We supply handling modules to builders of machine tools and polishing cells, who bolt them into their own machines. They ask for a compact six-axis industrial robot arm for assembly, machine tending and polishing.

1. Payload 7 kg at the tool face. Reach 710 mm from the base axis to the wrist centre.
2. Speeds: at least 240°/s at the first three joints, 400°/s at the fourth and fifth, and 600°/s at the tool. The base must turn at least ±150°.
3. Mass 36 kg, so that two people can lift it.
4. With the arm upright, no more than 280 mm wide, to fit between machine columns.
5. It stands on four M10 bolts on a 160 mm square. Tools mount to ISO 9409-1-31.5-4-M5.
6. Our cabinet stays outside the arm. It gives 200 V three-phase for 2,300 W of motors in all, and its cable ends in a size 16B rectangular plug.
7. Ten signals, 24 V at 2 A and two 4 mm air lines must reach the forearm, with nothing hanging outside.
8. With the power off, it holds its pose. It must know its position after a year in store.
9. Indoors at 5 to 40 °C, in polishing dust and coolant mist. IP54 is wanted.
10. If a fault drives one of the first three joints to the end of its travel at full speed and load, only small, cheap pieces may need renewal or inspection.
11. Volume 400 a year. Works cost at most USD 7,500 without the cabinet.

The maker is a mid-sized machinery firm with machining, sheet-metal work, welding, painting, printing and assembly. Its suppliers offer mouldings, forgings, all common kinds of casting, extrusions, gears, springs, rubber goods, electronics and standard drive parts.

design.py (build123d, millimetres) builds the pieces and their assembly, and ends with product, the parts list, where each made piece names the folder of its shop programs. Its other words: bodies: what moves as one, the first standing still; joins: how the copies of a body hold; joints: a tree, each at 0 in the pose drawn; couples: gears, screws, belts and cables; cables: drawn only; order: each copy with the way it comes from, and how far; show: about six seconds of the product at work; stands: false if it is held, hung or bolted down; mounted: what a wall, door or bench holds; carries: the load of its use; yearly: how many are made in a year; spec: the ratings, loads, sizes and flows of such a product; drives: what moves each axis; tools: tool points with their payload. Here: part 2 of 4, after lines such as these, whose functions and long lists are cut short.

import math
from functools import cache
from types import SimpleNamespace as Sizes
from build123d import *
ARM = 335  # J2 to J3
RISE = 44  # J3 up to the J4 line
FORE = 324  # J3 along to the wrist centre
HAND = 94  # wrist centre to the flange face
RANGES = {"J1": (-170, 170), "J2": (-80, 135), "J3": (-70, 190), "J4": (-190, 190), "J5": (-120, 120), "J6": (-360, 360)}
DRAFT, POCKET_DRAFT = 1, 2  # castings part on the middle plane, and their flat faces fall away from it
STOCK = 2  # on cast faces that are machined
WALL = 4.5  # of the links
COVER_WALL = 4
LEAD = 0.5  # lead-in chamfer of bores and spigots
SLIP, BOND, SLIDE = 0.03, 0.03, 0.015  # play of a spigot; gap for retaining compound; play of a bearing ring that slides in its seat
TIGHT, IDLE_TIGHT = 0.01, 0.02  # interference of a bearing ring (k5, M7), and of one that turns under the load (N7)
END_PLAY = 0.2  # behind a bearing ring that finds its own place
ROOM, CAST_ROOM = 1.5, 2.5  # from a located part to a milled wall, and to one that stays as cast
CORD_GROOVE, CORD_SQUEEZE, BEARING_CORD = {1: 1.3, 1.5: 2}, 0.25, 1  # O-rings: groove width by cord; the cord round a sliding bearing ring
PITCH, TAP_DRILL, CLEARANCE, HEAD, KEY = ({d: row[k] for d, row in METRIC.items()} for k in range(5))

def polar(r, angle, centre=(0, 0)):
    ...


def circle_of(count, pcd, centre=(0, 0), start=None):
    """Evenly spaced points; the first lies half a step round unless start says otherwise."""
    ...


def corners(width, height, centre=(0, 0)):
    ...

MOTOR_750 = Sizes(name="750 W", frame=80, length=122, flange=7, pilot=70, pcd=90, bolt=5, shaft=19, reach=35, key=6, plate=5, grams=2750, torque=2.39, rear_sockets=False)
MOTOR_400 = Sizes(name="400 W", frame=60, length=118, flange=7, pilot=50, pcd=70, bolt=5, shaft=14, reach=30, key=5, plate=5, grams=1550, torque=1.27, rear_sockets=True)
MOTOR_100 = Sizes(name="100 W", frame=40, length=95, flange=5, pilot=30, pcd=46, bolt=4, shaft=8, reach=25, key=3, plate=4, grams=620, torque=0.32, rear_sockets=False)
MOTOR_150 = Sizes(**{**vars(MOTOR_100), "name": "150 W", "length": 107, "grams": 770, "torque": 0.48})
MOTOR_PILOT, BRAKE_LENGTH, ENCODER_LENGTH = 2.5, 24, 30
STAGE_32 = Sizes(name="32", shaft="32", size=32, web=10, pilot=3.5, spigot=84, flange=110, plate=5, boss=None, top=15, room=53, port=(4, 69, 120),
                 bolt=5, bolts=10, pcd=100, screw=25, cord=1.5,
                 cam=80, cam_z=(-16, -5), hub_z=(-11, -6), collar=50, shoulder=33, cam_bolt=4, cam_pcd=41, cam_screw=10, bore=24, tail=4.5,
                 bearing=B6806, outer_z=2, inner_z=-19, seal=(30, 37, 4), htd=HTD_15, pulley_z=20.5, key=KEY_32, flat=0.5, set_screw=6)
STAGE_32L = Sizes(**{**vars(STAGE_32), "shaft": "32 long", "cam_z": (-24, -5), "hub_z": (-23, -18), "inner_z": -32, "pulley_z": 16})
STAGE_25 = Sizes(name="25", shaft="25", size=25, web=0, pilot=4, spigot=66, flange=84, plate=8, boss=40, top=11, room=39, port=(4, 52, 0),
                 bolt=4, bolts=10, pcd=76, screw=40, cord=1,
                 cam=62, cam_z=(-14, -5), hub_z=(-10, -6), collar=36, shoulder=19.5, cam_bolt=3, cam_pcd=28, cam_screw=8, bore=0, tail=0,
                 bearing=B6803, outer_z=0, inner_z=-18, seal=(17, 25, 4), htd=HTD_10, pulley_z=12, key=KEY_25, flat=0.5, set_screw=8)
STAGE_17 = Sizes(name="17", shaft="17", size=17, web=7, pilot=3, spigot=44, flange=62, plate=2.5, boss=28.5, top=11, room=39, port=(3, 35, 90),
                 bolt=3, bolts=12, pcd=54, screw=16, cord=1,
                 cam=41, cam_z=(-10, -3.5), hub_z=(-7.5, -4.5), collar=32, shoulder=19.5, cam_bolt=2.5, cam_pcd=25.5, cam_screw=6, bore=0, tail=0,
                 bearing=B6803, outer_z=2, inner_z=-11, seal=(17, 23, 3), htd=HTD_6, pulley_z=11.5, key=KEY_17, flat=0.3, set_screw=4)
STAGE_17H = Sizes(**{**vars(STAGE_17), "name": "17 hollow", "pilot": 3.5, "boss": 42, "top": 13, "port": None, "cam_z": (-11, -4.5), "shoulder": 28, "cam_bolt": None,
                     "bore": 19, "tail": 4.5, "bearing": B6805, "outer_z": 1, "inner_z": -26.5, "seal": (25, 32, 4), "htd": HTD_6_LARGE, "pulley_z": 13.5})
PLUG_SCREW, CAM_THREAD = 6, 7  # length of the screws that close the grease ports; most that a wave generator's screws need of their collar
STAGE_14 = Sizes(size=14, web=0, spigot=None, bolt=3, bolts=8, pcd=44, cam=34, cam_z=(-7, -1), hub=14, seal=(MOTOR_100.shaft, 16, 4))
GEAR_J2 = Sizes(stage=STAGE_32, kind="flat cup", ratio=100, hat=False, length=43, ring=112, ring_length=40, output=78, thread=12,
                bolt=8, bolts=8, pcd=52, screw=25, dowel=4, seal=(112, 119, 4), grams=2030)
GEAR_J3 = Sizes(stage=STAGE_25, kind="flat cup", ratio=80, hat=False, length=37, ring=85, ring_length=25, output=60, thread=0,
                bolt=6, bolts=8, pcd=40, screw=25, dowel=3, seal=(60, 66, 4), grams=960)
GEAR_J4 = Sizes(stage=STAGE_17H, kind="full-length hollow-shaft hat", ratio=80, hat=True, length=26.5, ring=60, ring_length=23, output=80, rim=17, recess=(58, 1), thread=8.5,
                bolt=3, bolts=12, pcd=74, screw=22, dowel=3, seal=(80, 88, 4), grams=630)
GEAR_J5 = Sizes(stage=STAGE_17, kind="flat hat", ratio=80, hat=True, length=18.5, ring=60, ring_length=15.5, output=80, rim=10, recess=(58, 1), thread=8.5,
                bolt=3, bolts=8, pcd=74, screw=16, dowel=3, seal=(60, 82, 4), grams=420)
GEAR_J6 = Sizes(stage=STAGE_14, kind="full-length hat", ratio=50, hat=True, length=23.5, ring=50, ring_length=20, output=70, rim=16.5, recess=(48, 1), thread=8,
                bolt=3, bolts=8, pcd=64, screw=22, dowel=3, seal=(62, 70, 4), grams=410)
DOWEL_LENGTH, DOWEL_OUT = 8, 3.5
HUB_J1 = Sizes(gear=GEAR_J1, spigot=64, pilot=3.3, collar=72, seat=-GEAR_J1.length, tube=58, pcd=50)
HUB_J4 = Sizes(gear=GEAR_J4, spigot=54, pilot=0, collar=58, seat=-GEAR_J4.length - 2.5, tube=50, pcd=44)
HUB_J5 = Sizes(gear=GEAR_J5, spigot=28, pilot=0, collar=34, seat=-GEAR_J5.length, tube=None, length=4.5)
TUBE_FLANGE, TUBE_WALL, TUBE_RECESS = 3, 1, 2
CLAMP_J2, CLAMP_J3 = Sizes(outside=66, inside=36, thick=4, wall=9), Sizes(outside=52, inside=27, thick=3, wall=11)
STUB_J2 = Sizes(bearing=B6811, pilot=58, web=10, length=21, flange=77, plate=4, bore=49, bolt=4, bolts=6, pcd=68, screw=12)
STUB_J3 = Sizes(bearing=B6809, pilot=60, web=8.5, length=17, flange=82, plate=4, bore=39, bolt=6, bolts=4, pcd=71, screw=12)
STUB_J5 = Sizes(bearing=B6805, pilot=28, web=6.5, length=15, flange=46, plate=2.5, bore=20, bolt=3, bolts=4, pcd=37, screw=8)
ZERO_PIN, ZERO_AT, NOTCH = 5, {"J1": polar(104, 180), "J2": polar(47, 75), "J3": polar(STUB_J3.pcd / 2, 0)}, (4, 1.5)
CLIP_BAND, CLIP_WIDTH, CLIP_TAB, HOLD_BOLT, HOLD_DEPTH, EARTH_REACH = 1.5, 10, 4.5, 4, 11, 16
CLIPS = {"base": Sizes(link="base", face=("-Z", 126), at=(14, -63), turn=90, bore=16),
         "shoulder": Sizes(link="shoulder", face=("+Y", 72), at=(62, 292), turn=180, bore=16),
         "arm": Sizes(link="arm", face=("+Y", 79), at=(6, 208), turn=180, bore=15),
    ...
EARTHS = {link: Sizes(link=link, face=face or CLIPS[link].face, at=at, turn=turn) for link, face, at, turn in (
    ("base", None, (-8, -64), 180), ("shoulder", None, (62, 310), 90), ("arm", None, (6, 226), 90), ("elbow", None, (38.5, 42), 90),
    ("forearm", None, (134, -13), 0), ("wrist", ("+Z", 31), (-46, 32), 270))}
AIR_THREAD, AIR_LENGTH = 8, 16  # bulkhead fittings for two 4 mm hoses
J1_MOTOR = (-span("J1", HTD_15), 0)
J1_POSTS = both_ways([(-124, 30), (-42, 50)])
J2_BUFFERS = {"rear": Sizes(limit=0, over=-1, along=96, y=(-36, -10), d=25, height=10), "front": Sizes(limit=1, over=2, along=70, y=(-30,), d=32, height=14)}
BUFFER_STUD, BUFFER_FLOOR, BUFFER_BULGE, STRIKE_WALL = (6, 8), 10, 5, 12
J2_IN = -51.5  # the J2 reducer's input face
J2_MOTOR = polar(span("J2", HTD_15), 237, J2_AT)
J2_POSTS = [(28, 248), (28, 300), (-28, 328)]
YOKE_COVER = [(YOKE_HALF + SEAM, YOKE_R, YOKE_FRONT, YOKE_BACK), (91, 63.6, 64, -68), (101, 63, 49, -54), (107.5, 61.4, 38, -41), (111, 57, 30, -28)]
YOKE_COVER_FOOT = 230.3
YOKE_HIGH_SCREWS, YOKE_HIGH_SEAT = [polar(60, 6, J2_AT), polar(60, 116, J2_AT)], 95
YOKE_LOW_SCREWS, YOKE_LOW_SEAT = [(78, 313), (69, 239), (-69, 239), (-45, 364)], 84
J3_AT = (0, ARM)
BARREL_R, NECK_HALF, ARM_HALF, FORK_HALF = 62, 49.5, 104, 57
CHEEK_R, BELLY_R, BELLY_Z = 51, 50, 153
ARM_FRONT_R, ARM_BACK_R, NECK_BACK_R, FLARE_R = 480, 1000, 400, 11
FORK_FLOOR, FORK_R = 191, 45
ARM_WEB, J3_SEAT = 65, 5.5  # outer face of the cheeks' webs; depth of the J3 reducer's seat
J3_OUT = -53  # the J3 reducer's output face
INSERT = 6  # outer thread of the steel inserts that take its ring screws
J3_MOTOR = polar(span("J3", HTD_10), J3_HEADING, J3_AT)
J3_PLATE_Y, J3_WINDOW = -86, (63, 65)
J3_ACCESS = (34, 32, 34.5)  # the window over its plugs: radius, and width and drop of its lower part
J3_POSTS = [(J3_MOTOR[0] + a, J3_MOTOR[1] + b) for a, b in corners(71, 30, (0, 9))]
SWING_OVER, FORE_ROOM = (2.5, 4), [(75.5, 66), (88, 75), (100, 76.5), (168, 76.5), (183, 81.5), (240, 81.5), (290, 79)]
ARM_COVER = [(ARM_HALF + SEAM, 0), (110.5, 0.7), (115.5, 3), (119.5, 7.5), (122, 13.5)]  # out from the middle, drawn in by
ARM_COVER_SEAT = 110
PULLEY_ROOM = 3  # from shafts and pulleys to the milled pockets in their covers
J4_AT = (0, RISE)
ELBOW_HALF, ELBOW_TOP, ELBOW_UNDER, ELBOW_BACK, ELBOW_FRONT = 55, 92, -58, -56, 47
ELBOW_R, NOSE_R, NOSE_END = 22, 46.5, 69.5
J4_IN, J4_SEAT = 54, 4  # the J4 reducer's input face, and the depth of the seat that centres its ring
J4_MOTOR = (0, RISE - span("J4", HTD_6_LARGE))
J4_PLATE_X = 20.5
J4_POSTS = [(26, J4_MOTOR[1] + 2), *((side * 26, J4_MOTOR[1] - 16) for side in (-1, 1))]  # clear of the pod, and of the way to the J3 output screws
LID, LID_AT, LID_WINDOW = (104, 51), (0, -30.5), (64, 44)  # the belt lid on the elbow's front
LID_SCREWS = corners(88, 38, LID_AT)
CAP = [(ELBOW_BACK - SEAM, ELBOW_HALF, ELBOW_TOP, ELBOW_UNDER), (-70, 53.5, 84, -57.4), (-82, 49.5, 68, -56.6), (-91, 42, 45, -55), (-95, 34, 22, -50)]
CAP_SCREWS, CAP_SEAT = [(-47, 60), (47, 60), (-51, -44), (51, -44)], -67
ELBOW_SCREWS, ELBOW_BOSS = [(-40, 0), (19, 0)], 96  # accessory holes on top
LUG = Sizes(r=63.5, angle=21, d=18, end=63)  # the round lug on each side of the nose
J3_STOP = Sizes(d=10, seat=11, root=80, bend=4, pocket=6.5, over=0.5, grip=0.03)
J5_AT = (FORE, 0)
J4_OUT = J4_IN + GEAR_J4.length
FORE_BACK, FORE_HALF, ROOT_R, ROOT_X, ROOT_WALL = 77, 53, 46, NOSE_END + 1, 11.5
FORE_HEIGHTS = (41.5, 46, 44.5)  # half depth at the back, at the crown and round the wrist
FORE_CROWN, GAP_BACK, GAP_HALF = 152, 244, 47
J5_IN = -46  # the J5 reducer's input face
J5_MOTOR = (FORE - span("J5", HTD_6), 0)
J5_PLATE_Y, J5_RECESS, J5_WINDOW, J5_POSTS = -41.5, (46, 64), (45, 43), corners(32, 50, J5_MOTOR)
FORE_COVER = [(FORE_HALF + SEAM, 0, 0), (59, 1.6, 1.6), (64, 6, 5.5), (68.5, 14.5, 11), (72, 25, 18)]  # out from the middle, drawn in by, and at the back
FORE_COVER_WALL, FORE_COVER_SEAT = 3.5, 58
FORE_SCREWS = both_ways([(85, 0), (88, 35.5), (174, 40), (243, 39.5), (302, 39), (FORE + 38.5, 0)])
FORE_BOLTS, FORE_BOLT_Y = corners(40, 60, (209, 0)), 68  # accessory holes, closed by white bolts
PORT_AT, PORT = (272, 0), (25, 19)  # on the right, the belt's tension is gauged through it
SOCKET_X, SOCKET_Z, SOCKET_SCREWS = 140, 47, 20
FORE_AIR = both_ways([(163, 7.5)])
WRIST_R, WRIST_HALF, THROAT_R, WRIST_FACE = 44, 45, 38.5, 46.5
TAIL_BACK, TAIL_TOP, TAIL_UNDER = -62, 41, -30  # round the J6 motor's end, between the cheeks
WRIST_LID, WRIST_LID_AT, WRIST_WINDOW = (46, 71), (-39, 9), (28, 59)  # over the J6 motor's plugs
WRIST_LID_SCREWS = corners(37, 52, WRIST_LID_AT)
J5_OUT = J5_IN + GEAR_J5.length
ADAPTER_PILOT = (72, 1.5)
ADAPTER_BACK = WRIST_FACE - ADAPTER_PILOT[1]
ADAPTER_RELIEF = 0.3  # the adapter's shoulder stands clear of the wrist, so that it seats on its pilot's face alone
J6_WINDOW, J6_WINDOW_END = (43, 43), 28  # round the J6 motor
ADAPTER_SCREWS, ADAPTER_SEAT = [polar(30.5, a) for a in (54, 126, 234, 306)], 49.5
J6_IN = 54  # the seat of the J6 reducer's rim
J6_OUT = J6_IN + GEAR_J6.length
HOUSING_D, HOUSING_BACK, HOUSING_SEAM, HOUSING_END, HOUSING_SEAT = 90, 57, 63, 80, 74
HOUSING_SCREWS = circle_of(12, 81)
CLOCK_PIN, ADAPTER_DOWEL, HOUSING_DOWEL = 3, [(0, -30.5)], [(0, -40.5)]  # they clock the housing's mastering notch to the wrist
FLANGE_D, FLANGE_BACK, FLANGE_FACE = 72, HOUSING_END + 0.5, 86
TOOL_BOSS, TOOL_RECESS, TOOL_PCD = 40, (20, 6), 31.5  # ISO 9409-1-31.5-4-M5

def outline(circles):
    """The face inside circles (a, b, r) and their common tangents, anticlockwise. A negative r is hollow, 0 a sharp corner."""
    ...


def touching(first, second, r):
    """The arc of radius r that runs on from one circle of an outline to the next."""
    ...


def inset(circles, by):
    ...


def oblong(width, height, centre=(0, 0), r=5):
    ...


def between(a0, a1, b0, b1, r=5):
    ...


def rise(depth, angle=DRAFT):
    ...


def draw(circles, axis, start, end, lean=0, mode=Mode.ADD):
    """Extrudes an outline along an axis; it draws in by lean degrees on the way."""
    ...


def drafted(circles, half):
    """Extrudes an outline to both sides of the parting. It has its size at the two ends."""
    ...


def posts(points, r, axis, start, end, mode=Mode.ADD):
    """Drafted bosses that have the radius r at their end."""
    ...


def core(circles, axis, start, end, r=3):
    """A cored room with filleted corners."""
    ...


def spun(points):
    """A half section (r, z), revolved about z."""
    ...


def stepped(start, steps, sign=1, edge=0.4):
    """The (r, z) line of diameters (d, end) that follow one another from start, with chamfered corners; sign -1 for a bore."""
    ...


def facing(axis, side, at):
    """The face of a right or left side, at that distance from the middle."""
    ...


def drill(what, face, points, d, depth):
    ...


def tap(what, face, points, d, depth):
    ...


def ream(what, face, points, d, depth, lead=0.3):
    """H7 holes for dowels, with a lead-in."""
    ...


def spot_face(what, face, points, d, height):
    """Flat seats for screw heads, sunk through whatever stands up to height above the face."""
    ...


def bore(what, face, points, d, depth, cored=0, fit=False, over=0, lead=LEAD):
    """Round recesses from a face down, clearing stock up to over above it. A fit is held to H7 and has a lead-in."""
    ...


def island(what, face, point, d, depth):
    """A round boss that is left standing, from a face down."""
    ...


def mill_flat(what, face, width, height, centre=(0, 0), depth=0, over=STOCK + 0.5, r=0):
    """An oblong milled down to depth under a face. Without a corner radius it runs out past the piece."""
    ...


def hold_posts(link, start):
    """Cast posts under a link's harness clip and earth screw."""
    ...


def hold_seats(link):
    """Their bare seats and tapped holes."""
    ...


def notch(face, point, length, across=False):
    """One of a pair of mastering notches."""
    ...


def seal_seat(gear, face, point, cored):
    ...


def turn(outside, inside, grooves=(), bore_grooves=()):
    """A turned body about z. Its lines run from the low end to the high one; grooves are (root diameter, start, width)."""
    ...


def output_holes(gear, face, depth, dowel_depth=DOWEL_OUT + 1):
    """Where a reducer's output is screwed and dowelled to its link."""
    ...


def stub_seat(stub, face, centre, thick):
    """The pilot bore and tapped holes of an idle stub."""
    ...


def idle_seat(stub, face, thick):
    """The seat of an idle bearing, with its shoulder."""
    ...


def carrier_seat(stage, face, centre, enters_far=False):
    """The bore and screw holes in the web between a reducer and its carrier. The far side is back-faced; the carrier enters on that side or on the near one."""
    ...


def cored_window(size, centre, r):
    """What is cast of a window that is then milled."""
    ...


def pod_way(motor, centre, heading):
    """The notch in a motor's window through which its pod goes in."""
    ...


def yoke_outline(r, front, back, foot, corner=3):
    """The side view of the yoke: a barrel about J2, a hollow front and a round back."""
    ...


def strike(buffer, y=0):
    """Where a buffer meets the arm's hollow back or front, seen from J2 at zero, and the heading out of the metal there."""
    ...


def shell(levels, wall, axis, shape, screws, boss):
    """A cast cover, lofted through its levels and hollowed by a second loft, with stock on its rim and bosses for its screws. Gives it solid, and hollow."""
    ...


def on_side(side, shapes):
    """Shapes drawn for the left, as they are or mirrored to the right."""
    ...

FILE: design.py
def cover_screws(rim, points, d, at, crown):
    """Holes from a cover's rim, and notches from its crown down to the heads' seats."""
    (sign, axis), start = rim
    drill("screw holes", rim, points, CLEARANCE[d], abs(at - start) + 0.2)
    spot_face("screw notches", ("+-"[sign == "+"] + axis, at), points, HEAD[d] + 1, abs(crown - at) + 0.5)


@cache
def shoulder_cover_casting(side):
    foot = {row[0]: YOKE_COVER_FOOT + rise(row[0] - YOKE_COVER[0][0], 1.3) for row in YOKE_COVER}
    wall = lambda row, by: COVER_WALL + rise(row[0] - YOKE_COVER[0][0]) if by > 0 else by
    shape = lambda row, by: yoke_outline(row[1] - by, row[2] - 1.6 * by, row[3] + 1.4 * by, foot[row[0]] + wall(row, by))
    return on_side(side, shell(YOKE_COVER, COVER_WALL, "Y", shape, YOKE_HIGH_SCREWS + YOKE_LOW_SCREWS, 6.5))


def shoulder_cover(side):
    rim, crown, (_, blank) = facing("Y", -side, -YOKE_COVER[0][0]), side * YOKE_COVER[-1][0], shoulder_cover_casting(side)
    with BuildPart() as cover:
        add(blank)
        mill_flat("rim", rim, 210, 240, (17, 339))
        cover_screws(rim, YOKE_HIGH_SCREWS, 4, side * YOKE_HIGH_SEAT, crown)
        cover_screws(rim, YOKE_LOW_SCREWS, 4, side * YOKE_LOW_SEAT, crown)
    return cover.part


def make_right_shoulder_cover():
    return shoulder_cover(-1)


def make_left_shoulder_cover():
    return shoulder_cover(1)


# ================================================================ upper arm
BARREL, CHEEK = (0, 0, BARREL_R), (*J3_AT, CHEEK_R)
ARM_FRONT = touching(BARREL, CHEEK, -ARM_FRONT_R)
BELLY = (ARM_FRONT[0] - math.sqrt((ARM_FRONT_R + BELLY_R) ** 2 - (ARM_FRONT[1] - BELLY_Z) ** 2), BELLY_Z, BELLY_R)
ARM_BACK = touching(CHEEK, BELLY, ARM_BACK_R)
BEAN = [BELLY, ARM_FRONT, CHEEK, ARM_BACK]  # side view of the wide part and its covers
NECK_BACK = touching(BELLY, BARREL, -NECK_BACK_R)
TRUNK = [BARREL, ARM_FRONT, CHEEK, ARM_BACK, BELLY, NECK_BACK]
LUG_ENDS = [(LUG.angle + limit + way * J3_STOP.over, way) for limit, way in zip(RANGES["J3"], (-1, 1))]  # where it meets a pin, and which way it turns
PIN_ANGLES = [(angle + way * 2 * math.degrees(math.asin((LUG.d + J3_STOP.d) / 4 / LUG.r)), way) for angle, way in LUG_ENDS]
J3_PINS = [polar(LUG.r, angle, J3_AT) for angle, _ in PIN_ANGLES]


def on_arc(arc, z):
    """Where a cover screw stands, 4 inside the arm's front or back."""
    return arc[0] - math.sqrt((arc[2] - 4) ** 2 - (z - arc[1]) ** 2), z


ARM_SCREWS = [polar(CHEEK_R - 4, 70, J3_AT), on_arc(ARM_FRONT, 293), on_arc(ARM_FRONT, 201), polar(BELLY_R - 4, 265, BELLY),
              on_arc(ARM_BACK, 201), on_arc(ARM_BACK, 312)]


def cheek_room():
    low, high = (*BELLY[:2], BELLY_R - WALL), (*J3_AT, GEAR_J3.ring / 2)
    return [low, touching(low, high, -ARM_FRONT_R - 40), high, touching(high, low, ARM_BACK_R - 50)]


def lug_channel(by=0):
    """The track of an elbow lug until the pins have bent, with room round it, and grown by so much."""
    half = LUG.d / 2 + CAST_ROOM + by
    first, last = (polar(LUG.r, angle + way * math.degrees(J3_STOP.bend / LUG.r), J3_AT) for angle, way in LUG_ENDS)
    return [(*first, half), (*J3_AT, LUG.r + half), (*last, half), (*J3_AT, half - LUG.r)]


def pin_pockets(by=0):
    """The rooms that the J3 stop pins bend in, grown by so much."""
    return [[(*polar(0.5 + bend, angle + 90 * way, pin), J3_STOP.pocket + by) for bend in (0, J3_STOP.bend)] for pin, (angle, way) in zip(J3_PINS, PIN_ANGLES)]


@cache
def arm_skin():
    half = ARM_HALF + STOCK
    with BuildPart() as waist:  # what is taken off each side below the wide part
        r = BELLY_R + rise(half - NECK_HALF) + 0.4
        wings = [(*polar(60, heading, polar(r + 20, leaves, BELLY)), 20) for leaves, heading in ((335, 65), (205, 115))]
        draw([(-120, -80, 20), (110, -80, 20), wings[0], (*BELLY[:2], -r), wings[1]], "Y", NECK_HALF, half + 1, -DRAFT)
        fillet(waist.faces().sort_by(Axis.Y)[0].edges(), FLARE_R)
    with BuildPart() as cheek:
        draw(cheek_room(), "Y", half + 1, ARM_WEB - 2, DRAFT)
        fillet(cheek.faces().sort_by(Axis.Y)[0].edges(), 3)
        posts(ARM_SCREWS[1:], 4, "Y", ARM_WEB - 3, half + 2, Mode.SUBTRACT)
        posts([J3_AT], CHEEK_R - 4, "Y", ARM_WEB - 3, ARM_WEB + J3_SEAT, Mode.SUBTRACT)
        draw(lug_channel(WALL + 1.5), "Y", ARM_WEB - 3, ARM_WEB + J3_SEAT, POCKET_DRAFT, Mode.SUBTRACT)
        for boss in pin_pockets(WALL + 1):
            draw(boss, "Y", ARM_WEB - 3, J3_STOP.root + 12, POCKET_DRAFT, Mode.SUBTRACT)
        posts(J3_PINS, J3_STOP.d / 2 + WALL, "Y", J3_STOP.root, half + 2, Mode.SUBTRACT)
    with BuildPart() as skin:
        drafted(TRUNK, half)
        for cut in (waist.part, cheek.part):
            add([cut, mirror(cut, Plane.XZ, mode=Mode.PRIVATE)], mode=Mode.SUBTRACT)
        posts(J3_POSTS, 5.5, "Y", 3 - ARM_WEB, J3_PLATE_Y - STOCK)
        posts([(BELLY[0] + math.copysign(BELLY_R - 7, x - BELLY[0]), z) for x, z in J3_POSTS], 5, "Y", 3 - ARM_WEB, J3_PLATE_Y + 1.5)  # tie the posts to the walls
        hold_posts("arm", ARM_WEB - 3)
    return skin.part


def fork(by=0):
    """The gap between the cheeks, seen from the front."""
    return [(FORK_R - FORK_HALF, FORK_FLOOR + FORK_R, FORK_R + by), (FORK_HALF - FORK_R, FORK_FLOOR + FORK_R, FORK_R + by),
            (FORK_HALF + by, ARM + 80, 0), (-FORK_HALF - by, ARM + 80, 0)]


def scoops(by=0):
    """The room that the forearm rolls in at both ends of J3's range, grown by so much."""
    room = spun([(0, FORE_ROOM[0][0] - by), *((r + by, x - by) for x, r in FORE_ROOM), (0, FORE_ROOM[-1][0] - by)])
    return [Pos(0, 0, ARM) * Rot(0, -angle, 0) * Pos(0, 0, RISE) * Rot(0, 90, 0) * Rot(0, 0, 180 * (angle > 0)) * room
            for angle in (RANGES["J3"][0] - SWING_OVER[0], RANGES["J3"][1] + SWING_OVER[1])]


@cache
def arm_blank():
    out, inside, (access, width, drop) = J2_IN + GEAR_J2.length, inset(TRUNK, WALL), J3_ACCESS
    with BuildPart() as room:
        add(core(inside, "Y", WALL - NECK_HALF, NECK_HALF - WALL))
        add(core(inset(BEAN, WALL + 0.5), "Y", -FORK_HALF, FORK_HALF))
        draw(fork(WALL), "X", -100, 100, mode=Mode.SUBTRACT)
        add(scoops(WALL - 0.5), mode=Mode.SUBTRACT)
        draw([(0, 0, BARREL_R)], "Y", -NECK_HALF, out + 7, mode=Mode.SUBTRACT)  # the reducer's pot
        draw([(0, 0, 40)], "Y", out, out + CLAMP_J2.wall + STOCK, mode=Mode.SUBTRACT)
        draw([(0, 0, STUB_J2.bearing[1] / 2 + 6), (*ZERO_AT["J2"], 7)], "Y", NECK_HALF - 13, NECK_HALF, mode=Mode.SUBTRACT)
        for point, heading in map(strike, J2_BUFFERS.values()):  # ribs that thicken the wall where it lands on the buffers
            draw([(*polar(40 - STRIKE_WALL, heading, point), 40)], "Y", -NECK_HALF, NECK_HALF, mode=Mode.SUBTRACT)
        draw([(0, 0, STUB_J2.bearing[1] / 2 - 2.5 - STOCK)], "Y", 30, NECK_HALF + 1)
        draw(cored_window(J3_WINDOW, J3_MOTOR, 8.5), "Y", J3_PLATE_Y - STOCK - 1, -FORK_HALF + 5)
        draw(pod_way(MOTOR_400, J3_MOTOR, 270), "Y", -ARM_WEB + 1.9, -FORK_HALF + 5)
        draw([*((BELLY[0] + side * width / 2, BELLY_Z - drop, 6) for side in (-1, 1)), (*BELLY[:2], access)], "Y", FORK_HALF - 5, ARM_WEB)
    with BuildPart() as blank:
        add(arm_skin())
        draw(fork(), "X", -100, 100, mode=Mode.SUBTRACT)
        add(scoops(), mode=Mode.SUBTRACT)
        add(room.part, mode=Mode.SUBTRACT)
        add(core([(0, 0, GEAR_J2.ring / 2)], "Y", -NECK_HALF - 10, out - ROOM - STOCK, 1), mode=Mode.SUBTRACT)
        for side in (-1, 1):
            draw(lug_channel(), "Y", side * (FORK_HALF - 1), side * (LUG.end + CAST_ROOM), mode=Mode.SUBTRACT)
            for pocket in pin_pockets():
                draw(pocket, "Y", side * (FORK_HALF - 1), side * J3_STOP.root, mode=Mode.SUBTRACT)
        draw([(*J3_AT, GEAR_J3.output / 2)], "Y", -ARM_WEB - J3_SEAT - 1, 0, mode=Mode.SUBTRACT)
        draw([(*J3_AT, STUB_J3.pilot / 2 - STOCK)], "Y", 0, ARM_WEB + J3_SEAT + 1, mode=Mode.SUBTRACT)
    return blank.part


def make_upper_arm():
    out, left, web = J2_IN + GEAR_J2.length, ("+Y", NECK_HALF), ARM_WEB - FORK_HALF
    with BuildPart() as arm:
        add(arm_blank())
        for side in (-1, 1):
            seam = facing("Y", side, ARM_HALF)
            mill_flat("cover seat", seam, 150, 310, (-12, 243))
            tap("cover screws", seam, ARM_SCREWS, 4, 11.5)
            ream("stop pins", seam, J3_PINS, J3_STOP.seat, ARM_HALF - FORK_HALF + 0.5)
        bore("J2 reducer room", ("-Y", -NECK_HALF), [(0, 0)], GEAR_J2.ring + 2 * ROOM, NECK_HALF + out - ROOM)
        bore("J2 output seat", ("-Y", out - ROOM), [(0, 0)], GEAR_J2.output, ROOM, fit=True)
        output_holes(GEAR_J2, ("-Y", out), CLAMP_J2.wall + STOCK + 0.5)
        seal_seat(GEAR_J2, ("-Y", -NECK_HALF), (0, 0), GEAR_J2.ring + 2 * ROOM)
        bore("J3 reducer room", ("-Y", -ARM_WEB - J3_SEAT), [J3_AT], GEAR_J3.ring + 2 * ROOM, 0, cored=GEAR_J3.ring - 2 * STOCK, over=ARM_HALF - ARM_WEB - J3_SEAT + 0.5)
        bore("J3 reducer seat", ("-Y", -ARM_WEB - J3_SEAT), [J3_AT], GEAR_J3.ring, J3_SEAT, cored=GEAR_J3.output, fit=True)
        bore("J3 output way", ("-Y", -ARM_WEB), [J3_AT], GEAR_J3.output + 3, web + 1, cored=GEAR_J3.output)
        seal_seat(GEAR_J3, ("-Y", -ARM_WEB), J3_AT, GEAR_J3.output + 3)
        tap("thread inserts", ("-Y", -ARM_WEB), circle_of(STAGE_25.bolts, STAGE_25.pcd, J3_AT), INSERT, web + 2 * PITCH[INSERT])
        spot_face("motor posts", ("-Y", J3_PLATE_Y), J3_POSTS, 12, STOCK + 1)
        mill_flat("motor window", ("-Y", J3_PLATE_Y), *J3_WINDOW, J3_MOTOR, -J3_PLATE_Y - FORK_HALF + 5, r=8.5)
        tap("motor plate screws", ("-Y", J3_PLATE_Y), J3_POSTS, 4, 11)
        idle_seat(STUB_J2, left, 13)
        bore("clamp ring seat", ("+Y", out + CLAMP_J2.wall), [(0, 0)], STUB_J2.bearing[1] - 5.5, 0, over=STOCK + 0.5)
        ream("mastering hole", left, [ZERO_AT["J2"]], ZERO_PIN, 7)
        bore("stub seat", ("+Y", ARM_WEB), [J3_AT], STUB_J3.flange + 2 * ROOM, 0, cored=STUB_J3.pilot - 2 * STOCK, over=ARM_HALF - ARM_WEB + 0.5)
        stub_seat(STUB_J3, ("+Y", ARM_WEB), J3_AT, web)
        ream("mastering hole", ("+Y", ARM_WEB), [(ZERO_AT["J3"][0], ARM)], ZERO_PIN, web + 1)
        hold_seats("arm")
    return arm.part


@cache
def arm_cover_casting(side):
    return on_side(side, shell(ARM_COVER, COVER_WALL, "Y", lambda row, by: inset(BEAN, row[1] + by), ARM_SCREWS, 6.5))


def arm_cover(side):
    rim, (_, blank) = facing("Y", -side, -ARM_COVER[0][0]), arm_cover_casting(side)
    with BuildPart() as cover:
        add(blank)
        mill_flat("rim", rim, 150, 310, (-12, 243))
        cover_screws(rim, ARM_SCREWS, 4, side * ARM_COVER_SEAT, side * ARM_COVER[-1][0])
        if side < 0:
            bore("pulley pockets", ("+Y", J3_PLATE_Y - MOTOR_400.reach - PULLEY_ROOM), [J3_AT, J3_MOTOR], 48, 0, over=STOCK + 0.5)
    return cover.part


def make_right_arm_cover():
    return arm_cover(-1)


def make_left_arm_cover():
    return arm_cover(1)


# ================================================================ elbow
def elbow_section(half, top, under, r=ELBOW_R, low=6):
    """Seen along the forearm; top and underside are drafted from the middle."""
    return [(low - half, under + low, low), (0, under - rise(half - low, 1.2) + 40, 40), (half - low, under + low, low),
            (half - r, top - r, r), (0, top + rise(half - r, 1.2) - 40, 40), (r - half, top - r, r)]

@cache
def elbow_skin():
    with BuildPart() as nose:
        draw(elbow_section(ELBOW_HALF, ELBOW_TOP, 2 * RISE - ELBOW_TOP, low=ELBOW_R), "X", ELBOW_FRONT - 5, NOSE_END + STOCK)
        with BuildSketch(Plane.XZ):
            with BuildLine():
                shoulder = RadiusArc((ELBOW_FRONT + 4, RISE + 66), (NOSE_END + STOCK, RISE + NOSE_R - 1.5), 45)
                Polyline(shoulder @ 1, (NOSE_END + STOCK, RISE), (0, RISE), (0, RISE + 66), shoulder @ 0)
            make_face()
        revolve(axis=Axis((0, 0, RISE), (1, 0, 0)), mode=Mode.INTERSECT)
    with BuildPart() as skin:
        draw(elbow_section(ELBOW_HALF, ELBOW_TOP, ELBOW_UNDER), "X", ELBOW_BACK - STOCK, NOSE_END)
        front, half = ELBOW_FRONT + STOCK, ELBOW_HALF + 1
        draw([(front, half, 0), (front + rise(half, 1.2), 0, 0), (front, -half, 0), (100, -half, 0), (100, half, 0)], "Z", -100, 100, mode=Mode.SUBTRACT)
        add(nose.part)
        for side in (-1, 1):
            posts([polar(LUG.r, LUG.angle)], LUG.d / 2 + 1.5, "Y", side * 30, side * (LUG.end + STOCK))
        add([Pos(x, y, ELBOW_TOP - 3) * Solid.make_cone(13.5, 5, ELBOW_BOSS + STOCK - ELBOW_TOP + 3) for x, y in ELBOW_SCREWS])
    return skin.part


def wall_boss(y, z, r):
    """A boss that runs square into the elbow's side."""
    return between(*sorted((y - math.copysign(r, y), math.copysign(ELBOW_HALF + r, y))), z - r if z > ELBOW_UNDER + 2 * r else ELBOW_UNDER - r, z + r, r - 1)


@cache
def elbow_blank():
    web, wall, hold = J4_IN - STAGE_17H.web, ELBOW_FRONT - WALL, CLIPS["elbow"]
    inside = elbow_section(ELBOW_HALF - WALL, ELBOW_TOP - WALL, ELBOW_UNDER + WALL, ELBOW_R - WALL, 4)
    with BuildPart() as room:
        add(core(inside, "X", ELBOW_BACK - 10, wall))
        for point in CAP_SCREWS:
            draw(wall_boss(*point, 6), "X", ELBOW_BACK + 18, ELBOW_BACK - 11, mode=Mode.SUBTRACT)
        draw([(0, 0, GEAR_J3.output / 2 + 4)], "Y", -ELBOW_HALF, J3_OUT + CLAMP_J3.wall + STOCK, mode=Mode.SUBTRACT)
        draw([(0, 0, STUB_J3.bearing[1] / 2 + 6), (*ZERO_AT["J3"], 9)], "Y", ELBOW_HALF - 11, ELBOW_HALF, mode=Mode.SUBTRACT)
        draw(between(hold.at[0] - 6, ELBOW_HALF + 5, hold.at[1] - 7, EARTHS["elbow"].at[1] + 7), "X", hold.face[1] + 1.5, hold.face[1] + HOLD_DEPTH, mode=Mode.SUBTRACT)
        for y, z in J4_POSTS[:2]:  # ledges for the motor plate
            draw(between(*sorted((y - math.copysign(4, y), math.copysign(ELBOW_HALF + 1, y))), ELBOW_UNDER, z + 3.5, 2), "X", J4_PLATE_X - 6, J4_PLATE_X + STOCK, mode=Mode.SUBTRACT)
        for point in LID_SCREWS:
            draw(wall_boss(*point, 5), "X", ELBOW_FRONT, ELBOW_FRONT - 14, mode=Mode.SUBTRACT)
        posts(ELBOW_SCREWS, 6, "Z", ELBOW_TOP, ELBOW_BOSS - 15, Mode.SUBTRACT)
        draw([(*J4_AT, STAGE_17H.flange / 2 + 5)], "X", wall - 4, web - STOCK)
        draw([(*J4_AT, STAGE_17H.spigot / 2 - STOCK)], "X", wall - 1, NOSE_END)
        draw([(*J4_AT, GEAR_J4.ring / 2 - STOCK)], "X", J4_IN + STOCK, NOSE_END)
        draw([(*J4_AT, GEAR_J4.output / 2 - 0.5)], "X", J4_IN + J4_SEAT + STOCK, NOSE_END + STOCK + 1)
        draw(oblong(LID_WINDOW[0] - 2 * STOCK, LID_WINDOW[1] - 2 * STOCK, J4_MOTOR, 6), "X", wall - 4, ELBOW_FRONT + 2 * STOCK)
        draw([(0, 0, STUB_J3.bearing[1] / 2 - 2.5 - STOCK)], "Y", 30, ELBOW_HALF + 1)
    with BuildPart() as blank:
        add(elbow_skin())
        add(room.part, mode=Mode.SUBTRACT)
        hold_posts("elbow", hold.face[1] + 3)
    return blank.part


def make_elbow():
    back, front, nose, left = ("-X", ELBOW_BACK), ("+X", ELBOW_FRONT), ("+X", NOSE_END), ("+Y", ELBOW_HALF)
    with BuildPart() as elbow:
        add(elbow_blank())
        mill_flat("cap seat", back, 124, 164, (0, 17))
        tap("cap screws", back, CAP_SCREWS, 4, 10.5)
        hold_seats("elbow")
        bore("nose", nose, [J4_AT], 2 * NOSE_R + 6, 0, cored=70, over=STOCK + 0.5)
        bore("J4 reducer room", nose, [J4_AT], GEAR_J4.output + 2 * ROOM, NOSE_END - J4_IN - J4_SEAT, cored=GEAR_J4.ring - 2 * STOCK)
        bore("J4 ring seat", ("+X", J4_IN + J4_SEAT), [J4_AT], GEAR_J4.ring, J4_SEAT, cored=STAGE_17H.spigot - 2 * STOCK, fit=True)
        seal_seat(GEAR_J4, nose, J4_AT, GEAR_J4.output + 3)
        carrier_seat(STAGE_17H, ("+X", J4_IN), J4_AT, enters_far=True)
        mill_flat("lid seat", front, 140, 60, (0, -34.8), over=2 * STOCK)
        mill_flat("motor window", front, *LID_WINDOW, J4_MOTOR, ELBOW_FRONT - J4_PLATE_X, over=0, r=6.5)
        tap("motor plate screws", ("+X", J4_PLATE_X), J4_POSTS, 4, 7.5)
        tap("lid screws", front, LID_SCREWS, 3, 7)
        bore("J3 output seat", ("-Y", -ELBOW_HALF), [(0, 0)], GEAR_J3.output, ELBOW_HALF + J3_OUT, fit=True)
        output_holes(GEAR_J3, ("-Y", J3_OUT), CLAMP_J3.wall + STOCK + 0.5)
        idle_seat(STUB_J3, left, 11)
        bore("clamp ring seat", ("+Y", J3_OUT + CLAMP_J3.wall), [(0, 0)], STUB_J3.bearing[1] - 5.5, 0, over=STOCK + 0.5)
        for side in (-1, 1):
            end, lug = facing("Y", side, LUG.end), polar(LUG.r, LUG.angle)
            bore("lug's end", end, [lug], LUG.d + 3 * STOCK, 0, over=STOCK + 0.5)
            island("lug", end, lug, LUG.d, LUG.end - ELBOW_HALF - 0.5)
        ream("mastering hole", left, [ZERO_AT["J3"]], ZERO_PIN, 7)
        notch(("+Z", ELBOW_TOP), (NOSE_END - 1, 0), 12)
        spot_face("accessory bosses", ("+Z", ELBOW_BOSS), ELBOW_SCREWS, 16, STOCK + 1)
        tap("accessory holes", ("+Z", ELBOW_BOSS), ELBOW_SCREWS, 6, 9.5)
    return elbow.part


@cache
def elbow_cap_casting():
    shape = lambda row, by: elbow_section(row[1] - by, row[2] - by, row[3] + by, ELBOW_R - by, 6 + (ELBOW_HALF - row[1]) / 2 - by / 2)
    return shell(CAP, COVER_WALL, "X", shape, CAP_SCREWS, 6.5)


def make_elbow_cap():
    rim, (_, blank) = ("+X", CAP[0][0]), elbow_cap_casting()
    with BuildPart() as cap:
        add(blank)
        mill_flat("rim", rim, 124, 164, (0, 17))
        cover_screws(rim, CAP_SCREWS, 4, CAP_SEAT, CAP[-1][0])
    return cap.part


# ================================================================ forearm
def fore_outline(by=0, back=0):
    """The side view of the forearm and its covers, drawn in by so much, and at the back by so much."""
    low, crown, wrist = FORE_HEIGHTS
    corner = (FORE_BACK + back + 10, low - by - 10, 10)
    arch = (FORE_CROWN, crown - 200, 200 - by)
    return [(corner[0], -corner[1], 10), (arch[0], -arch[1], arch[2]), (*J5_AT, wrist - by), arch, corner]


@cache
def forearm_skin():
    with BuildPart() as skin:
        drafted(fore_outline(), FORE_HALF + STOCK)
        start = ROOT_X - STOCK
        add(Rot(0, 90, 0) * spun([(0, start), (ROOT_R, start), (ROOT_R, FORE_BACK + 4), (ROOT_R - 6, FORE_BACK + 45), (0, FORE_BACK + 45)]))
        drafted(between(SOCKET_X - 15, FORE_AIR[0][0] + 8, SOCKET_Z + STOCK - 12, SOCKET_Z + STOCK, 2), 15)
    return skin.part


@cache
def forearm_blank():
    half, side_wall, root = FORE_HALF + STOCK + 1, FORE_HALF - 7, J4_OUT + ROOT_WALL
    hold, cheek = CLIPS["forearm"], CLIPS["cheek"]
    with BuildPart() as room:
        add(core(fore_outline(WALL, root - FORE_BACK), "Y", -side_wall, side_wall))
        draw(between(GAP_BACK - WALL, 400, -60, 60, 0), "Y", -half, half, mode=Mode.SUBTRACT)
        for side in (-1, 1):
            posts([p for p in FORE_SCREWS if p[1] and p[0] < GAP_BACK], 4.5, "Y", side * half, side * (side_wall - 5), Mode.SUBTRACT)
        draw(between(SOCKET_X - 15, FORE_AIR[0][0] + 8, -15, 15), "Z", SOCKET_Z - 8, SOCKET_Z, mode=Mode.SUBTRACT)
        draw(between(hold.at[0] - 7, EARTHS["forearm"].at[0] + 7, -50, hold.at[1] + 6.5, 4), "Y", hold.face[1] - HOLD_DEPTH, hold.face[1] - 1.5, mode=Mode.SUBTRACT)  # the clip's rib
        draw(oblong(J5_RECESS[0] + 9, 100, J5_MOTOR), "Y", -half, J5_PLATE_Y + 6, mode=Mode.SUBTRACT)  # the wall under the motor plate
        draw([(*cheek.at, 6)], "Y", half, side_wall - 5, mode=Mode.SUBTRACT)
        draw(between(97, GAP_BACK - 8, -34, 34, 10), "Y", side_wall - 4, half)
        draw(between(97, 162, -34, 34, 10), "Y", -half, 4 - side_wall)
        for window in (cored_window(J5_WINDOW, J5_MOTOR, 4.5), pod_way(MOTOR_150, J5_MOTOR, 180)):
            draw(window, "Y", -half, J5_PLATE_Y + 7)
        draw([(0, 0, HUB_J4.spigot / 2 - STOCK)], "X", ROOT_X, root + 4)
    with BuildPart() as blank:
        add(forearm_skin())
        add(room.part, mode=Mode.SUBTRACT)
        draw(between(GAP_BACK, 400, -GAP_HALF, GAP_HALF, 6), "Z", -60, 60, mode=Mode.SUBTRACT)
        hold_posts("forearm", hold.face[1] - 3)
        draw([(0, 0, GEAR_J4.output / 2 - STOCK)], "X", ROOT_X - STOCK - 1, J4_OUT - STOCK, mode=Mode.SUBTRACT)
        draw([(*J5_AT, GEAR_J5.ring / 2 + 1)], "Y", -GAP_HALF - 1, J5_IN + STOCK)
        draw([(*J5_AT, STAGE_17.spigot / 2 - STOCK)], "Y", -half, 0, mode=Mode.SUBTRACT)
        draw([(*J5_AT, STUB_J5.pilot / 2 - STOCK)], "Y", 0, half, mode=Mode.SUBTRACT)
    return blank.part


def make_forearm():
    root, right, top = ("-X", ROOT_X), ("-Y", -FORE_HALF), ("+Z", SOCKET_Z)
    with BuildPart() as forearm:
        add(forearm_blank())
        for side in (-1, 1):
            seam = facing("Y", side, FORE_HALF)
            mill_flat("cover seat", seam, 310, 104, (222, 0))
            tap("cover screws", seam, FORE_SCREWS, 3, 7)
        carrier_seat(STAGE_17, right, J5_AT)
        mill_flat("motor recess", right, *J5_RECESS, J5_MOTOR, FORE_HALF + J5_PLATE_Y, over=0, r=6.5)
        mill_flat("motor window", ("-Y", J5_PLATE_Y), *J5_WINDOW, J5_MOTOR, 7, over=0, r=4.5)
        tap("motor plate screws", ("-Y", J5_PLATE_Y), J5_POSTS, 3, 7)
        hold_seats("forearm")
        tap("clip screw", CLIPS["cheek"].face, [CLIPS["cheek"].at], HOLD_BOLT, 7.5)
        stub_seat(STUB_J5, ("+Y", FORE_HALF), J5_AT, FORE_HALF - GAP_HALF)
        bore("root", root, [(0, 0)], 2 * ROOT_R + 4, 0, cored=70, over=STOCK + 0.5)
        bore("J4 output seat", root, [(0, 0)], GEAR_J4.output, J4_OUT - ROOT_X, cored=HUB_J4.spigot - 2 * STOCK, fit=True)
        bore("hub collar", ("-X", J4_OUT), [(0, 0)], HUB_J4.collar + 1, J4_IN - HUB_J4.seat - J4_OUT, cored=HUB_J4.spigot - 2 * STOCK)
        bore("hub seat", ("-X", J4_IN - HUB_J4.seat), [(0, 0)], HUB_J4.spigot, ROOT_WALL - 1, cored=HUB_J4.spigot - 2 * STOCK, fit=True)
        output_holes(GEAR_J4, ("-X", J4_OUT), 6.5)
        mill_flat("socket pad", top, 60, 44, (SOCKET_X + 8, 0), over=STOCK + 1)
        tap("air fittings", top, FORE_AIR, AIR_THREAD, 11)
        notch(("+Z", ROOT_R), (ROOT_X + 1, 0), 12)
        notch(("+Z", FORE_HEIGHTS[2]), (FORE, GAP_HALF - 1), 10, across=True)
        drill("socket hole", top, [(SOCKET_X, 0)], 18, 9)
        tap("socket screws", top, corners(SOCKET_SCREWS, SOCKET_SCREWS, (SOCKET_X, 0)), 3, 9)
    return forearm.part


@cache
def forearm_cover_casting():
    shape = lambda row, by: fore_outline(row[1] + by, row[2] + by)
    solid, hollow = shell(FORE_COVER, FORE_COVER_WALL, "Y", shape, FORE_SCREWS, 5.2)
    with BuildPart() as bosses:
        posts(FORE_BOLTS, 9.5, "Y", FORE_COVER[-1][0] - 1, FORE_BOLT_Y - FORE_COVER_WALL)  # back the spot faces
        add(solid, mode=Mode.INTERSECT)
        posts(FORE_BOLTS, 6.5, "Y", 63, FORE_BOLT_Y + 1.5)
        posts(FORE_BOLTS, 5.5, "Y", 64, FORE_BOLT_Y - 8)
    return solid + bosses.part, hollow + bosses.part


def make_forearm_cover():
    rim, bolts, (_, blank) = ("-Y", FORE_COVER[0][0]), ("+Y", FORE_BOLT_Y), forearm_cover_casting()
    with BuildPart() as cover:
        add(blank)
        mill_flat("rim", rim, 310, 104, (222, 0))
        cover_screws(rim, FORE_SCREWS, 3, FORE_COVER_SEAT, FORE_COVER[-1][0])
        bore("pulley pockets", ("-Y", MOTOR_150.reach - J5_PLATE_Y + PULLEY_ROOM), [J5_AT, J5_MOTOR], 36, 0, over=STOCK + 0.5)
        spot_face("accessory bosses", bolts, FORE_BOLTS, 16, 3.5)
        tap("accessory holes", bolts, FORE_BOLTS, 6, 10)
        mill_flat("port", ("+Y", FORE_COVER[-1][0]), *PORT, PORT_AT, FORE_COVER_WALL + 1, over=0.5, r=PORT[1] / 2)
    return cover.part


# ================================================================ wrist
def tail(by=0, top=TAIL_TOP):
    """The side view of the wrist's tail, drawn in by so much."""
    return between(TAIL_BACK + by, -10, TAIL_UNDER + by, top - by, 6 - by / 2)


@cache
def wrist_skin():
    with BuildPart() as skin:
        drafted([(0, 0, WRIST_R)], WRIST_HALF)
        drafted(tail(top=TAIL_TOP + STOCK), WRIST_HALF - 0.5)
        draw([(0, 0, THROAT_R)], "X", 0, WRIST_FACE + STOCK)
    return skin.part


@cache
def wrist_blank():
    near, far, half = J5_OUT + 6, WRIST_HALF - 9.5, MOTOR_100.frame / 2
    with BuildPart() as room:
        add(core([(0, 0, WRIST_R - WALL)], "Y", near, WRIST_HALF - WALL))
        add(core(tail(WALL), "Y", near + 0.3, WRIST_HALF - WALL - 0.5, 2))
        draw([(0, 0, STUB_J5.bearing[1] / 2 + 4)], "Y", far, WRIST_HALF, mode=Mode.SUBTRACT)
        posts(WRIST_LID_SCREWS, 4, "Z", TAIL_TOP, TAIL_TOP - 10, Mode.SUBTRACT)
        draw(oblong(*WRIST_WINDOW, WRIST_LID_AT, 4), "Z", TAIL_TOP - 11, TAIL_TOP + STOCK + 2)
        for hold in (CLIPS["wrist"], EARTHS["wrist"]):
            (x, y), z = hold.at, hold.face[1]
            draw(between(x - 4.5, x + 4.5, y - 4.2, WRIST_HALF + 5, 4), "Z", z - HOLD_DEPTH, z + STOCK, mode=Mode.SUBTRACT)
        draw(between(-half - CAST_ROOM, 0, -15.5, 15.5, 2), "X", TAIL_BACK + WALL + 2, J6_WINDOW_END)  # a relief beside the motor
        for way in (cored_window(J6_WINDOW, (0, 0), 4.5), pod_way(MOTOR_100, (0, 0), 90)):
            draw(way, "X", 0, WRIST_FACE + STOCK + 1)
        draw([(0, 0, STUB_J5.bearing[1] / 2 - 2.5 - STOCK)], "Y", 20, WRIST_HALF + 1)
    with BuildPart() as blank:
        add(wrist_skin())
        add(room.part, mode=Mode.SUBTRACT)
        draw([(0, 0, GEAR_J5.output / 2 - STOCK)], "Y", -WRIST_HALF - 1, J5_OUT - STOCK, mode=Mode.SUBTRACT)
    return blank.part


def make_wrist():
    front, right, top = ("+X", WRIST_FACE), ("-Y", -WRIST_HALF), ("+Z", TAIL_TOP)
    with BuildPart() as wrist:
        add(wrist_blank())
        bore("J5 output seat", right, [(0, 0)], GEAR_J5.output, WRIST_HALF + J5_OUT, fit=True)
        seal_seat(GEAR_J5, right, (0, 0), GEAR_J5.output)
        bore("hub seat", ("-Y", J5_OUT), [(0, 0)], HUB_J5.spigot, 7, fit=True)
        output_holes(GEAR_J5, ("-Y", J5_OUT), 7, 7)
        idle_seat(STUB_J5, ("+Y", WRIST_HALF), 9.5)
        bore("front face", front, [(0, 0)], 2 * THROAT_R + 4, 0, cored=40, over=STOCK + 0.5)
        bore("adapter seat", front, [(0, 0)], *ADAPTER_PILOT, cored=40, fit=True)
        mill_flat("motor window", ("+X", ADAPTER_BACK), *J6_WINDOW, depth=ADAPTER_BACK - J6_WINDOW_END, over=0, r=4.5)
        tap("adapter screws", ("+X", ADAPTER_BACK), ADAPTER_SCREWS, 4, 9)
        ream("adapter dowel", ("+X", ADAPTER_BACK), ADAPTER_DOWEL, CLOCK_PIN, DOWEL_LENGTH - DOWEL_OUT)
        mill_flat("lid seat", top, WRIST_LID[0] + 12, WRIST_LID[1] + 12, (WRIST_LID_AT[0] - 5, WRIST_LID_AT[1] + 5), over=STOCK + 1.5, r=6.5)
        tap("lid screws", top, WRIST_LID_SCREWS, 3, 6.5)
        hold_seats("wrist")
        notch(("+Z", WRIST_R), (0, WRIST_HALF - 1), 12, across=True)
    return wrist.part


# ================================================================ turned pieces
def grease_ports(stage):
    _, pcd, start = stage.port
    return circle_of(2, pcd, start=start)


def carrier(stage):
    """Centres the reducer, and holds the outer input bearing and its seal. Two of its own screws jack it out; grease goes in by one port and out by the other."""
    (bore_d, outside, width), seal, flange = stage.bearing, stage.seal, ("+Z", stage.web + stage.plate)
    outer = [(stage.spigot - SLIP, stage.web), (stage.flange, flange[1]), *([(stage.boss, stage.top)] if stage.boss else [])]
    lip = (min(bore_d + 5.5, seal[1] - 2), stage.top - seal[2])
    inner = [(stage.room, stage.outer_z), (outside - TIGHT, stage.outer_z + width), lip, (seal[1], stage.top)]
    with BuildPart() as piece:
        turn(stepped(-stage.pilot, outer, edge=LEAD), stepped(-stage.pilot, inner, -1, 0.3), [o_ring_groove(stage)])
        drill("ring screws", flange, circle_of(stage.bolts, stage.pcd), CLEARANCE[stage.bolt], stage.plate + 0.5)
        tap("jacking threads", flange, circle_of(2, stage.pcd, start=0), stage.bolt, stage.plate + 2 * PITCH[stage.bolt])
        if stage.port:
            d, pcd, _ = stage.port
            tap("grease ports", flange, grease_ports(stage), d, PLUG_SCREW + 2 * PITCH[d])
            if pcd > stage.room:
                drill("grease ways", flange, grease_ports(stage), d - 1, flange[1] + stage.pilot + 0.5)
    return piece.part


def o_ring_groove(stage):
    """Root diameter, start and width."""
    width = CORD_GROOVE[stage.cord]
    return stage.spigot - 2 * (stage.cord - CORD_SQUEEZE), ((stage.web or -stage.pilot) - width) / 2, width


def bearing_groove(stage):
    """The same in the seat of the inner input bearing. Its outer ring slides in unbonded, and the O-ring keeps it from creeping round."""
    (_, outside, length), width = stage.bearing, CORD_GROOVE[BEARING_CORD]
    return outside + 2 * (BEARING_CORD - CORD_SQUEEZE), stage.inner_z - (length + width) / 2, width


def shaft_ends(stage):
    return stage.inner_z - stage.bearing[2] - stage.tail, stage.pulley_z + stage.htd.width


def pulley_seat(stage):
    """A keyway, and opposite it the flat in which the set screw holds the pulley along the shaft."""
    d, key, middle = stage.bearing[0], stage.key, (0, stage.pulley_z + stage.htd.width / 2)
    mill_flat("keyway", ("+X", d / 2), key.width, key.length, middle, key.sunk, over=0.5, r=key.width / 2)
    mill_flat("set screw flat", ("-X", stage.flat - d / 2), d + 8, 6, middle, over=stage.flat + 0.5, r=3)


def input_shaft(stage):
    """Its collar carries the wave generator."""
    d, (start, end), collar = stage.bearing[0], shaft_ends(stage), stage.hub_z[1]
    steps = [(d + TIGHT, stage.inner_z), (stage.shoulder - SLIP, collar), (stage.collar, stage.outer_z - 1), (stage.shoulder, stage.outer_z), (d + TIGHT, end)]
    with BuildPart() as shaft:
        turn(stepped(start, steps), stepped(start, [(stage.bore, end)], -1))
        tap("wave generator screws", ("-Z", collar), circle_of(4, stage.cam_pcd), stage.cam_bolt, min(stage.outer_z - 1 - collar, CAM_THREAD) + 2 * PITCH[stage.cam_bolt])
        pulley_seat(stage)
    return shaft.part


def tube_seat(hub):
    """The level of the cable tube's flange in its hub."""
    return shaft_ends(hub.gear.stage)[0] - 0.5


def output_hub(hub):
    stage = hub.gear.stage
    (_, outside, width), top = stage.bearing, stage.inner_z
    seat = [(outside + SLIDE, top)]
    pilot = [(hub.gear.recess[0] - SLIP, hub.seat + hub.pilot)] if hub.pilot else []
    if hub.tube:
        start = tube_seat(hub) - TUBE_RECESS
        inside = [(hub.tube, tube_seat(hub)), (stage.seal[1], top - width - END_PLAY), *seat]
    else:
        start = hub.seat - hub.length
        inside = [(0, top - width - 2), (outside - 4, top - width - END_PLAY), *seat]
    with BuildPart() as piece:
        turn(stepped(start, [(hub.spigot - BOND, hub.seat), *pilot, (hub.collar, top)], edge=LEAD), stepped(start, inside, -1, 0.3), bore_grooves=[bearing_groove(stage)])
        if hub.tube:
            tap("cable tube screws", ("-Z", tube_seat(hub)), circle_of(3, hub.pcd), 3, 6)
        if not stage.port:  # with two of those screws out, their holes are the grease ports
            drill("grease ways", ("-Z", tube_seat(hub)), circle_of(3, hub.pcd), 2, top - tube_seat(hub) + 0.5)
    return piece.part


def stub(size):
    """Flange on z = 0, journal toward -z; its bore is flared for the cables."""
    steps = [(size.bearing[0] - BOND, -size.web + 1), (size.pilot - SLIP, 0), (size.flange, size.plate)]
    with BuildPart() as piece:
        turn(stepped(-size.length, steps, edge=LEAD), stepped(-size.length, [(size.bore, size.plate)], -1, 1.2))
        drill("screws", ("+Z", size.plate), circle_of(size.bolts, size.pcd), CLEARANCE[size.bolt], size.plate + 0.5)
        if size is STUB_J3:
            drill("mastering pin's way", ("+Z", size.plate), [ZERO_AT["J3"]], ZERO_PIN + 0.5, size.plate + 0.5)
    return piece.part


def make_j3_stop():
    """A pin that is pressed in flush with the cover seat; its free length passes the hole without scraping."""
    length = ARM_HALF - FORK_HALF
    with BuildPart() as pin:
        turn(stepped(0, [(J3_STOP.d, J3_STOP.root - FORK_HALF), (J3_STOP.seat + J3_STOP.grip, length)], edge=LEAD), [(0, 0), (0, length)])
    return pin.part


def cable_tube(hub):
    """Lines a hollow input shaft and turns with the output. Flange on z = 0, tube toward -z; its mouth is flared for the leads."""
    stage = hub.gear.stage
    length, d = shaft_ends(stage)[1] + 2 - tube_seat(hub), stage.bore - 1
    r = d / 2 - TUBE_WALL
    with BuildPart() as tube:
        turn(stepped(-length, [(d, 0), (hub.tube - 3 * SLIP, TUBE_FLANGE)], edge=0.3), [(r + 0.3, -length), (r, 0.3 - length), (r, 0), (r + TUBE_FLANGE, TUBE_FLANGE)])
        drill("screws", ("+Z", TUBE_FLANGE), circle_of(3, hub.pcd), CLEARANCE[3], TUBE_FLANGE + 0.5)
    return tube.part


def make_j1_hub():
    return output_hub(HUB_J1)


def make_j4_hub():
    return output_hub(HUB_J4)


def make_j5_hub():
    return output_hub(HUB_J5)


def make_carrier_17_hollow():
    return carrier(STAGE_17H)


def make_carrier_32():
    return carrier(STAGE_32)


def make_carrier_25():
    return carrier(STAGE_25)


def make_carrier_17():
    return carrier(STAGE_17)


def make_input_shaft_32():
    return input_shaft(STAGE_32)


def make_input_shaft_32_long():
    return input_shaft(STAGE_32L)


def make_input_shaft_25():
    return input_shaft(STAGE_25)


def make_input_shaft_17():
    return input_shaft(STAGE_17)


def make_j2_stub():
    return stub(STUB_J2)


def make_j3_stub():
    return stub(STUB_J3)


def make_j5_stub():
    return stub(STUB_J5)


def make_j1_cable_tube():
    return cable_tube(HUB_J1)


def make_j4_cable_tube():
    return cable_tube(HUB_J4)


def make_wrist_adapter():
    """Carries the J6 motor behind, the J6 reducer in front, and between them the lip seal on the motor's shaft; z runs from the wrist centre."""
    floor, r, (_, seal_d, seal_width) = ("+Z", J6_IN), HOUSING_D / 2, STAGE_14.seal
    outside = [*stepped(ADAPTER_BACK, [(ADAPTER_PILOT[0] - SLIP, WRIST_FACE + ADAPTER_RELIEF), (2 * THROAT_R, HOUSING_BACK), (HOUSING_D, HOUSING_SEAM)])[:6],
               (r - 2, HOUSING_BACK), (r, HOUSING_BACK + 2), (r, HOUSING_SEAM - 0.3), (r - 0.3, HOUSING_SEAM)]
    inside = [(MOTOR_100.pilot, ADAPTER_BACK + MOTOR_PILOT + 0.5), (seal_d - 4, J6_IN - seal_width), (seal_d, J6_IN), (GEAR_J6.output, HOUSING_SEAM)]
    with BuildPart() as adapter:
        turn(outside, stepped(ADAPTER_BACK, inside, -1))
        drill("wrist screws", floor, ADAPTER_SCREWS, CLEARANCE[4], J6_IN - ADAPTER_BACK + 0.5)
        tap("motor screws", floor, circle_of(4, MOTOR_100.pcd), MOTOR_100.bolt, J6_IN - ADAPTER_BACK + 1.5)
        tap("reducer screws", floor, circle_of(GEAR_J6.bolts, GEAR_J6.pcd), GEAR_J6.bolt, 6.5)
        spot_face("screw seats", ("+Z", ADAPTER_SEAT), ADAPTER_SCREWS, 7.5, HOUSING_SEAM - ADAPTER_SEAT)
        tap("housing screws", ("+Z", HOUSING_SEAM), HOUSING_SCREWS, 3, HOUSING_SEAM - HOUSING_BACK + 1)
        ream("wrist dowel", floor, ADAPTER_DOWEL, CLOCK_PIN + 0.02, J6_IN - ADAPTER_BACK + 0.5)
        ream("housing dowel", ("+Z", HOUSING_SEAM), HOUSING_DOWEL, CLOCK_PIN + 0.02, HOUSING_SEAM - HOUSING_BACK + 0.5)
    return adapter.part


def make_tool_housing():
    r, d = HOUSING_D / 2, GEAR_J6.seal[1]
    with BuildPart() as housing:
        turn([(r - 0.3, HOUSING_SEAM), (r, HOUSING_SEAM + 0.3), (r, HOUSING_END - 3), (r - 3, HOUSING_END)], stepped(HOUSING_SEAM, [(d, HOUSING_END - 2), (d - 4, HOUSING_END)], -1))
        spot_face("screw notches", ("+Z", HOUSING_SEAT), HOUSING_SCREWS, 6, HOUSING_END - HOUSING_SEAT)
        drill("screws", ("+Z", HOUSING_SEAT), HOUSING_SCREWS, CLEARANCE[3], HOUSING_SEAT - HOUSING_SEAM + 0.5)
        notch(("+Z", HOUSING_END), (0, r - 2), 16, across=True)
        ream("dowel", ("-Z", HOUSING_SEAM), HOUSING_DOWEL, CLOCK_PIN, DOWEL_LENGTH - DOWEL_OUT)
    return housing.part


FLANGE_SEAT = FLANGE_FACE - 3.2

def make_tool_flange():
    """Its face is ISO 9409-1-31.5-4-M5. The skirt behind runs in the lip seal."""
    skirt, face, points = HOUSING_END - 6.2, ("+Z", HAND), circle_of(STAGE_14.bolts, STAGE_14.pcd)
    outside = stepped(skirt, [(GEAR_J6.seal[0], FLANGE_BACK), (FLANGE_D, FLANGE_FACE), (TOOL_BOSS - 0.02, HAND)], edge=0.6)
    inside = stepped(skirt, [(GEAR_J6.ring, J6_OUT), (0, HAND - TOOL_RECESS[1]), (TOOL_RECESS[0], HAND)], -1)
    with BuildPart() as flange:
        turn(outside, inside)
        spot_face("screw seats", ("+Z", FLANGE_SEAT), points, 6, HAND - FLANGE_SEAT)
        drill("output screws", ("+Z", FLANGE_SEAT), points, CLEARANCE[3], FLANGE_SEAT - J6_OUT + 0.5)
        ream("output dowel", ("-Z", J6_OUT), [polar(STAGE_14.pcd / 2, 0)], GEAR_J6.dowel + 0.02, DOWEL_OUT + 1, lead=0)
        tap("tool screws", face, circle_of(4, TOOL_PCD), 5, 8)
        ream("tool pin", face, [polar(TOOL_PCD / 2, 90)], 5, 7)
        notch(("+Z", FLANGE_FACE), (0, FLANGE_D / 2), 10, across=True)
    return flange.part


# ================================================================ flat pieces, each lying on z = 0
def flat(circles, thickness, holes=(), d=0, windows=(), tapped=()):
    """A plate with round holes of diameter d, windows, and (points, thread) for tapped holes."""
    with BuildPart() as plate:
        with BuildSketch():
            add(outline(circles))
            for window in windows:
                add(outline(window), mode=Mode.SUBTRACT)
            if holes:
                with Locations(*holes):
                    Circle(d / 2, mode=Mode.SUBTRACT)
        extrude(amount=thickness)
        for points, thread in tapped:
            tap("tapped holes", ("+Z", thickness), points, thread, thickness + 2 * PITCH[thread])
    return plate.part


def seen_from(points, centre):
    return [(p[0] - centre[0], p[1] - centre[1], *p[2:]) for p in points]


def motor_plate(motor, circles, screws, bolt, heading, travel=1.5):
    """The motor's axis is at the origin. The slots run along the belt, whose tension they set."""
    slots = [[(*polar(travel, heading + turn, p), CLEARANCE[bolt] / 2) for turn in (0, 180)] for p in screws]
    return flat(circles, motor.plate, [(0, 0)], motor.pilot + 0.3, slots, [(circle_of(4, motor.pcd), motor.bolt)])


def make_j1_motor_plate():
    screws = seen_from(J1_POSTS, J1_MOTOR)
    rear, front = screws[:2]
    rim = [(rear[0] - 1, -rear[1] - 3, 8), (front[0] + 1, -front[1], 8), (front[0] + 1, front[1], 8), (rear[0] - 1, rear[1] + 3, 8)]
    return motor_plate(MOTOR_750, rim, screws, 5, 0)


def make_j2_motor_plate():
    screws = seen_from(J2_POSTS, J2_MOTOR)
    rim = [(-32, -32, 8), (screws[0][0], -32, 8), (*screws[1], 8), (32, 33, 8), (*screws[2], 8), (-32, 31, 8)]
    return motor_plate(MOTOR_750, rim, screws, 5, 57)
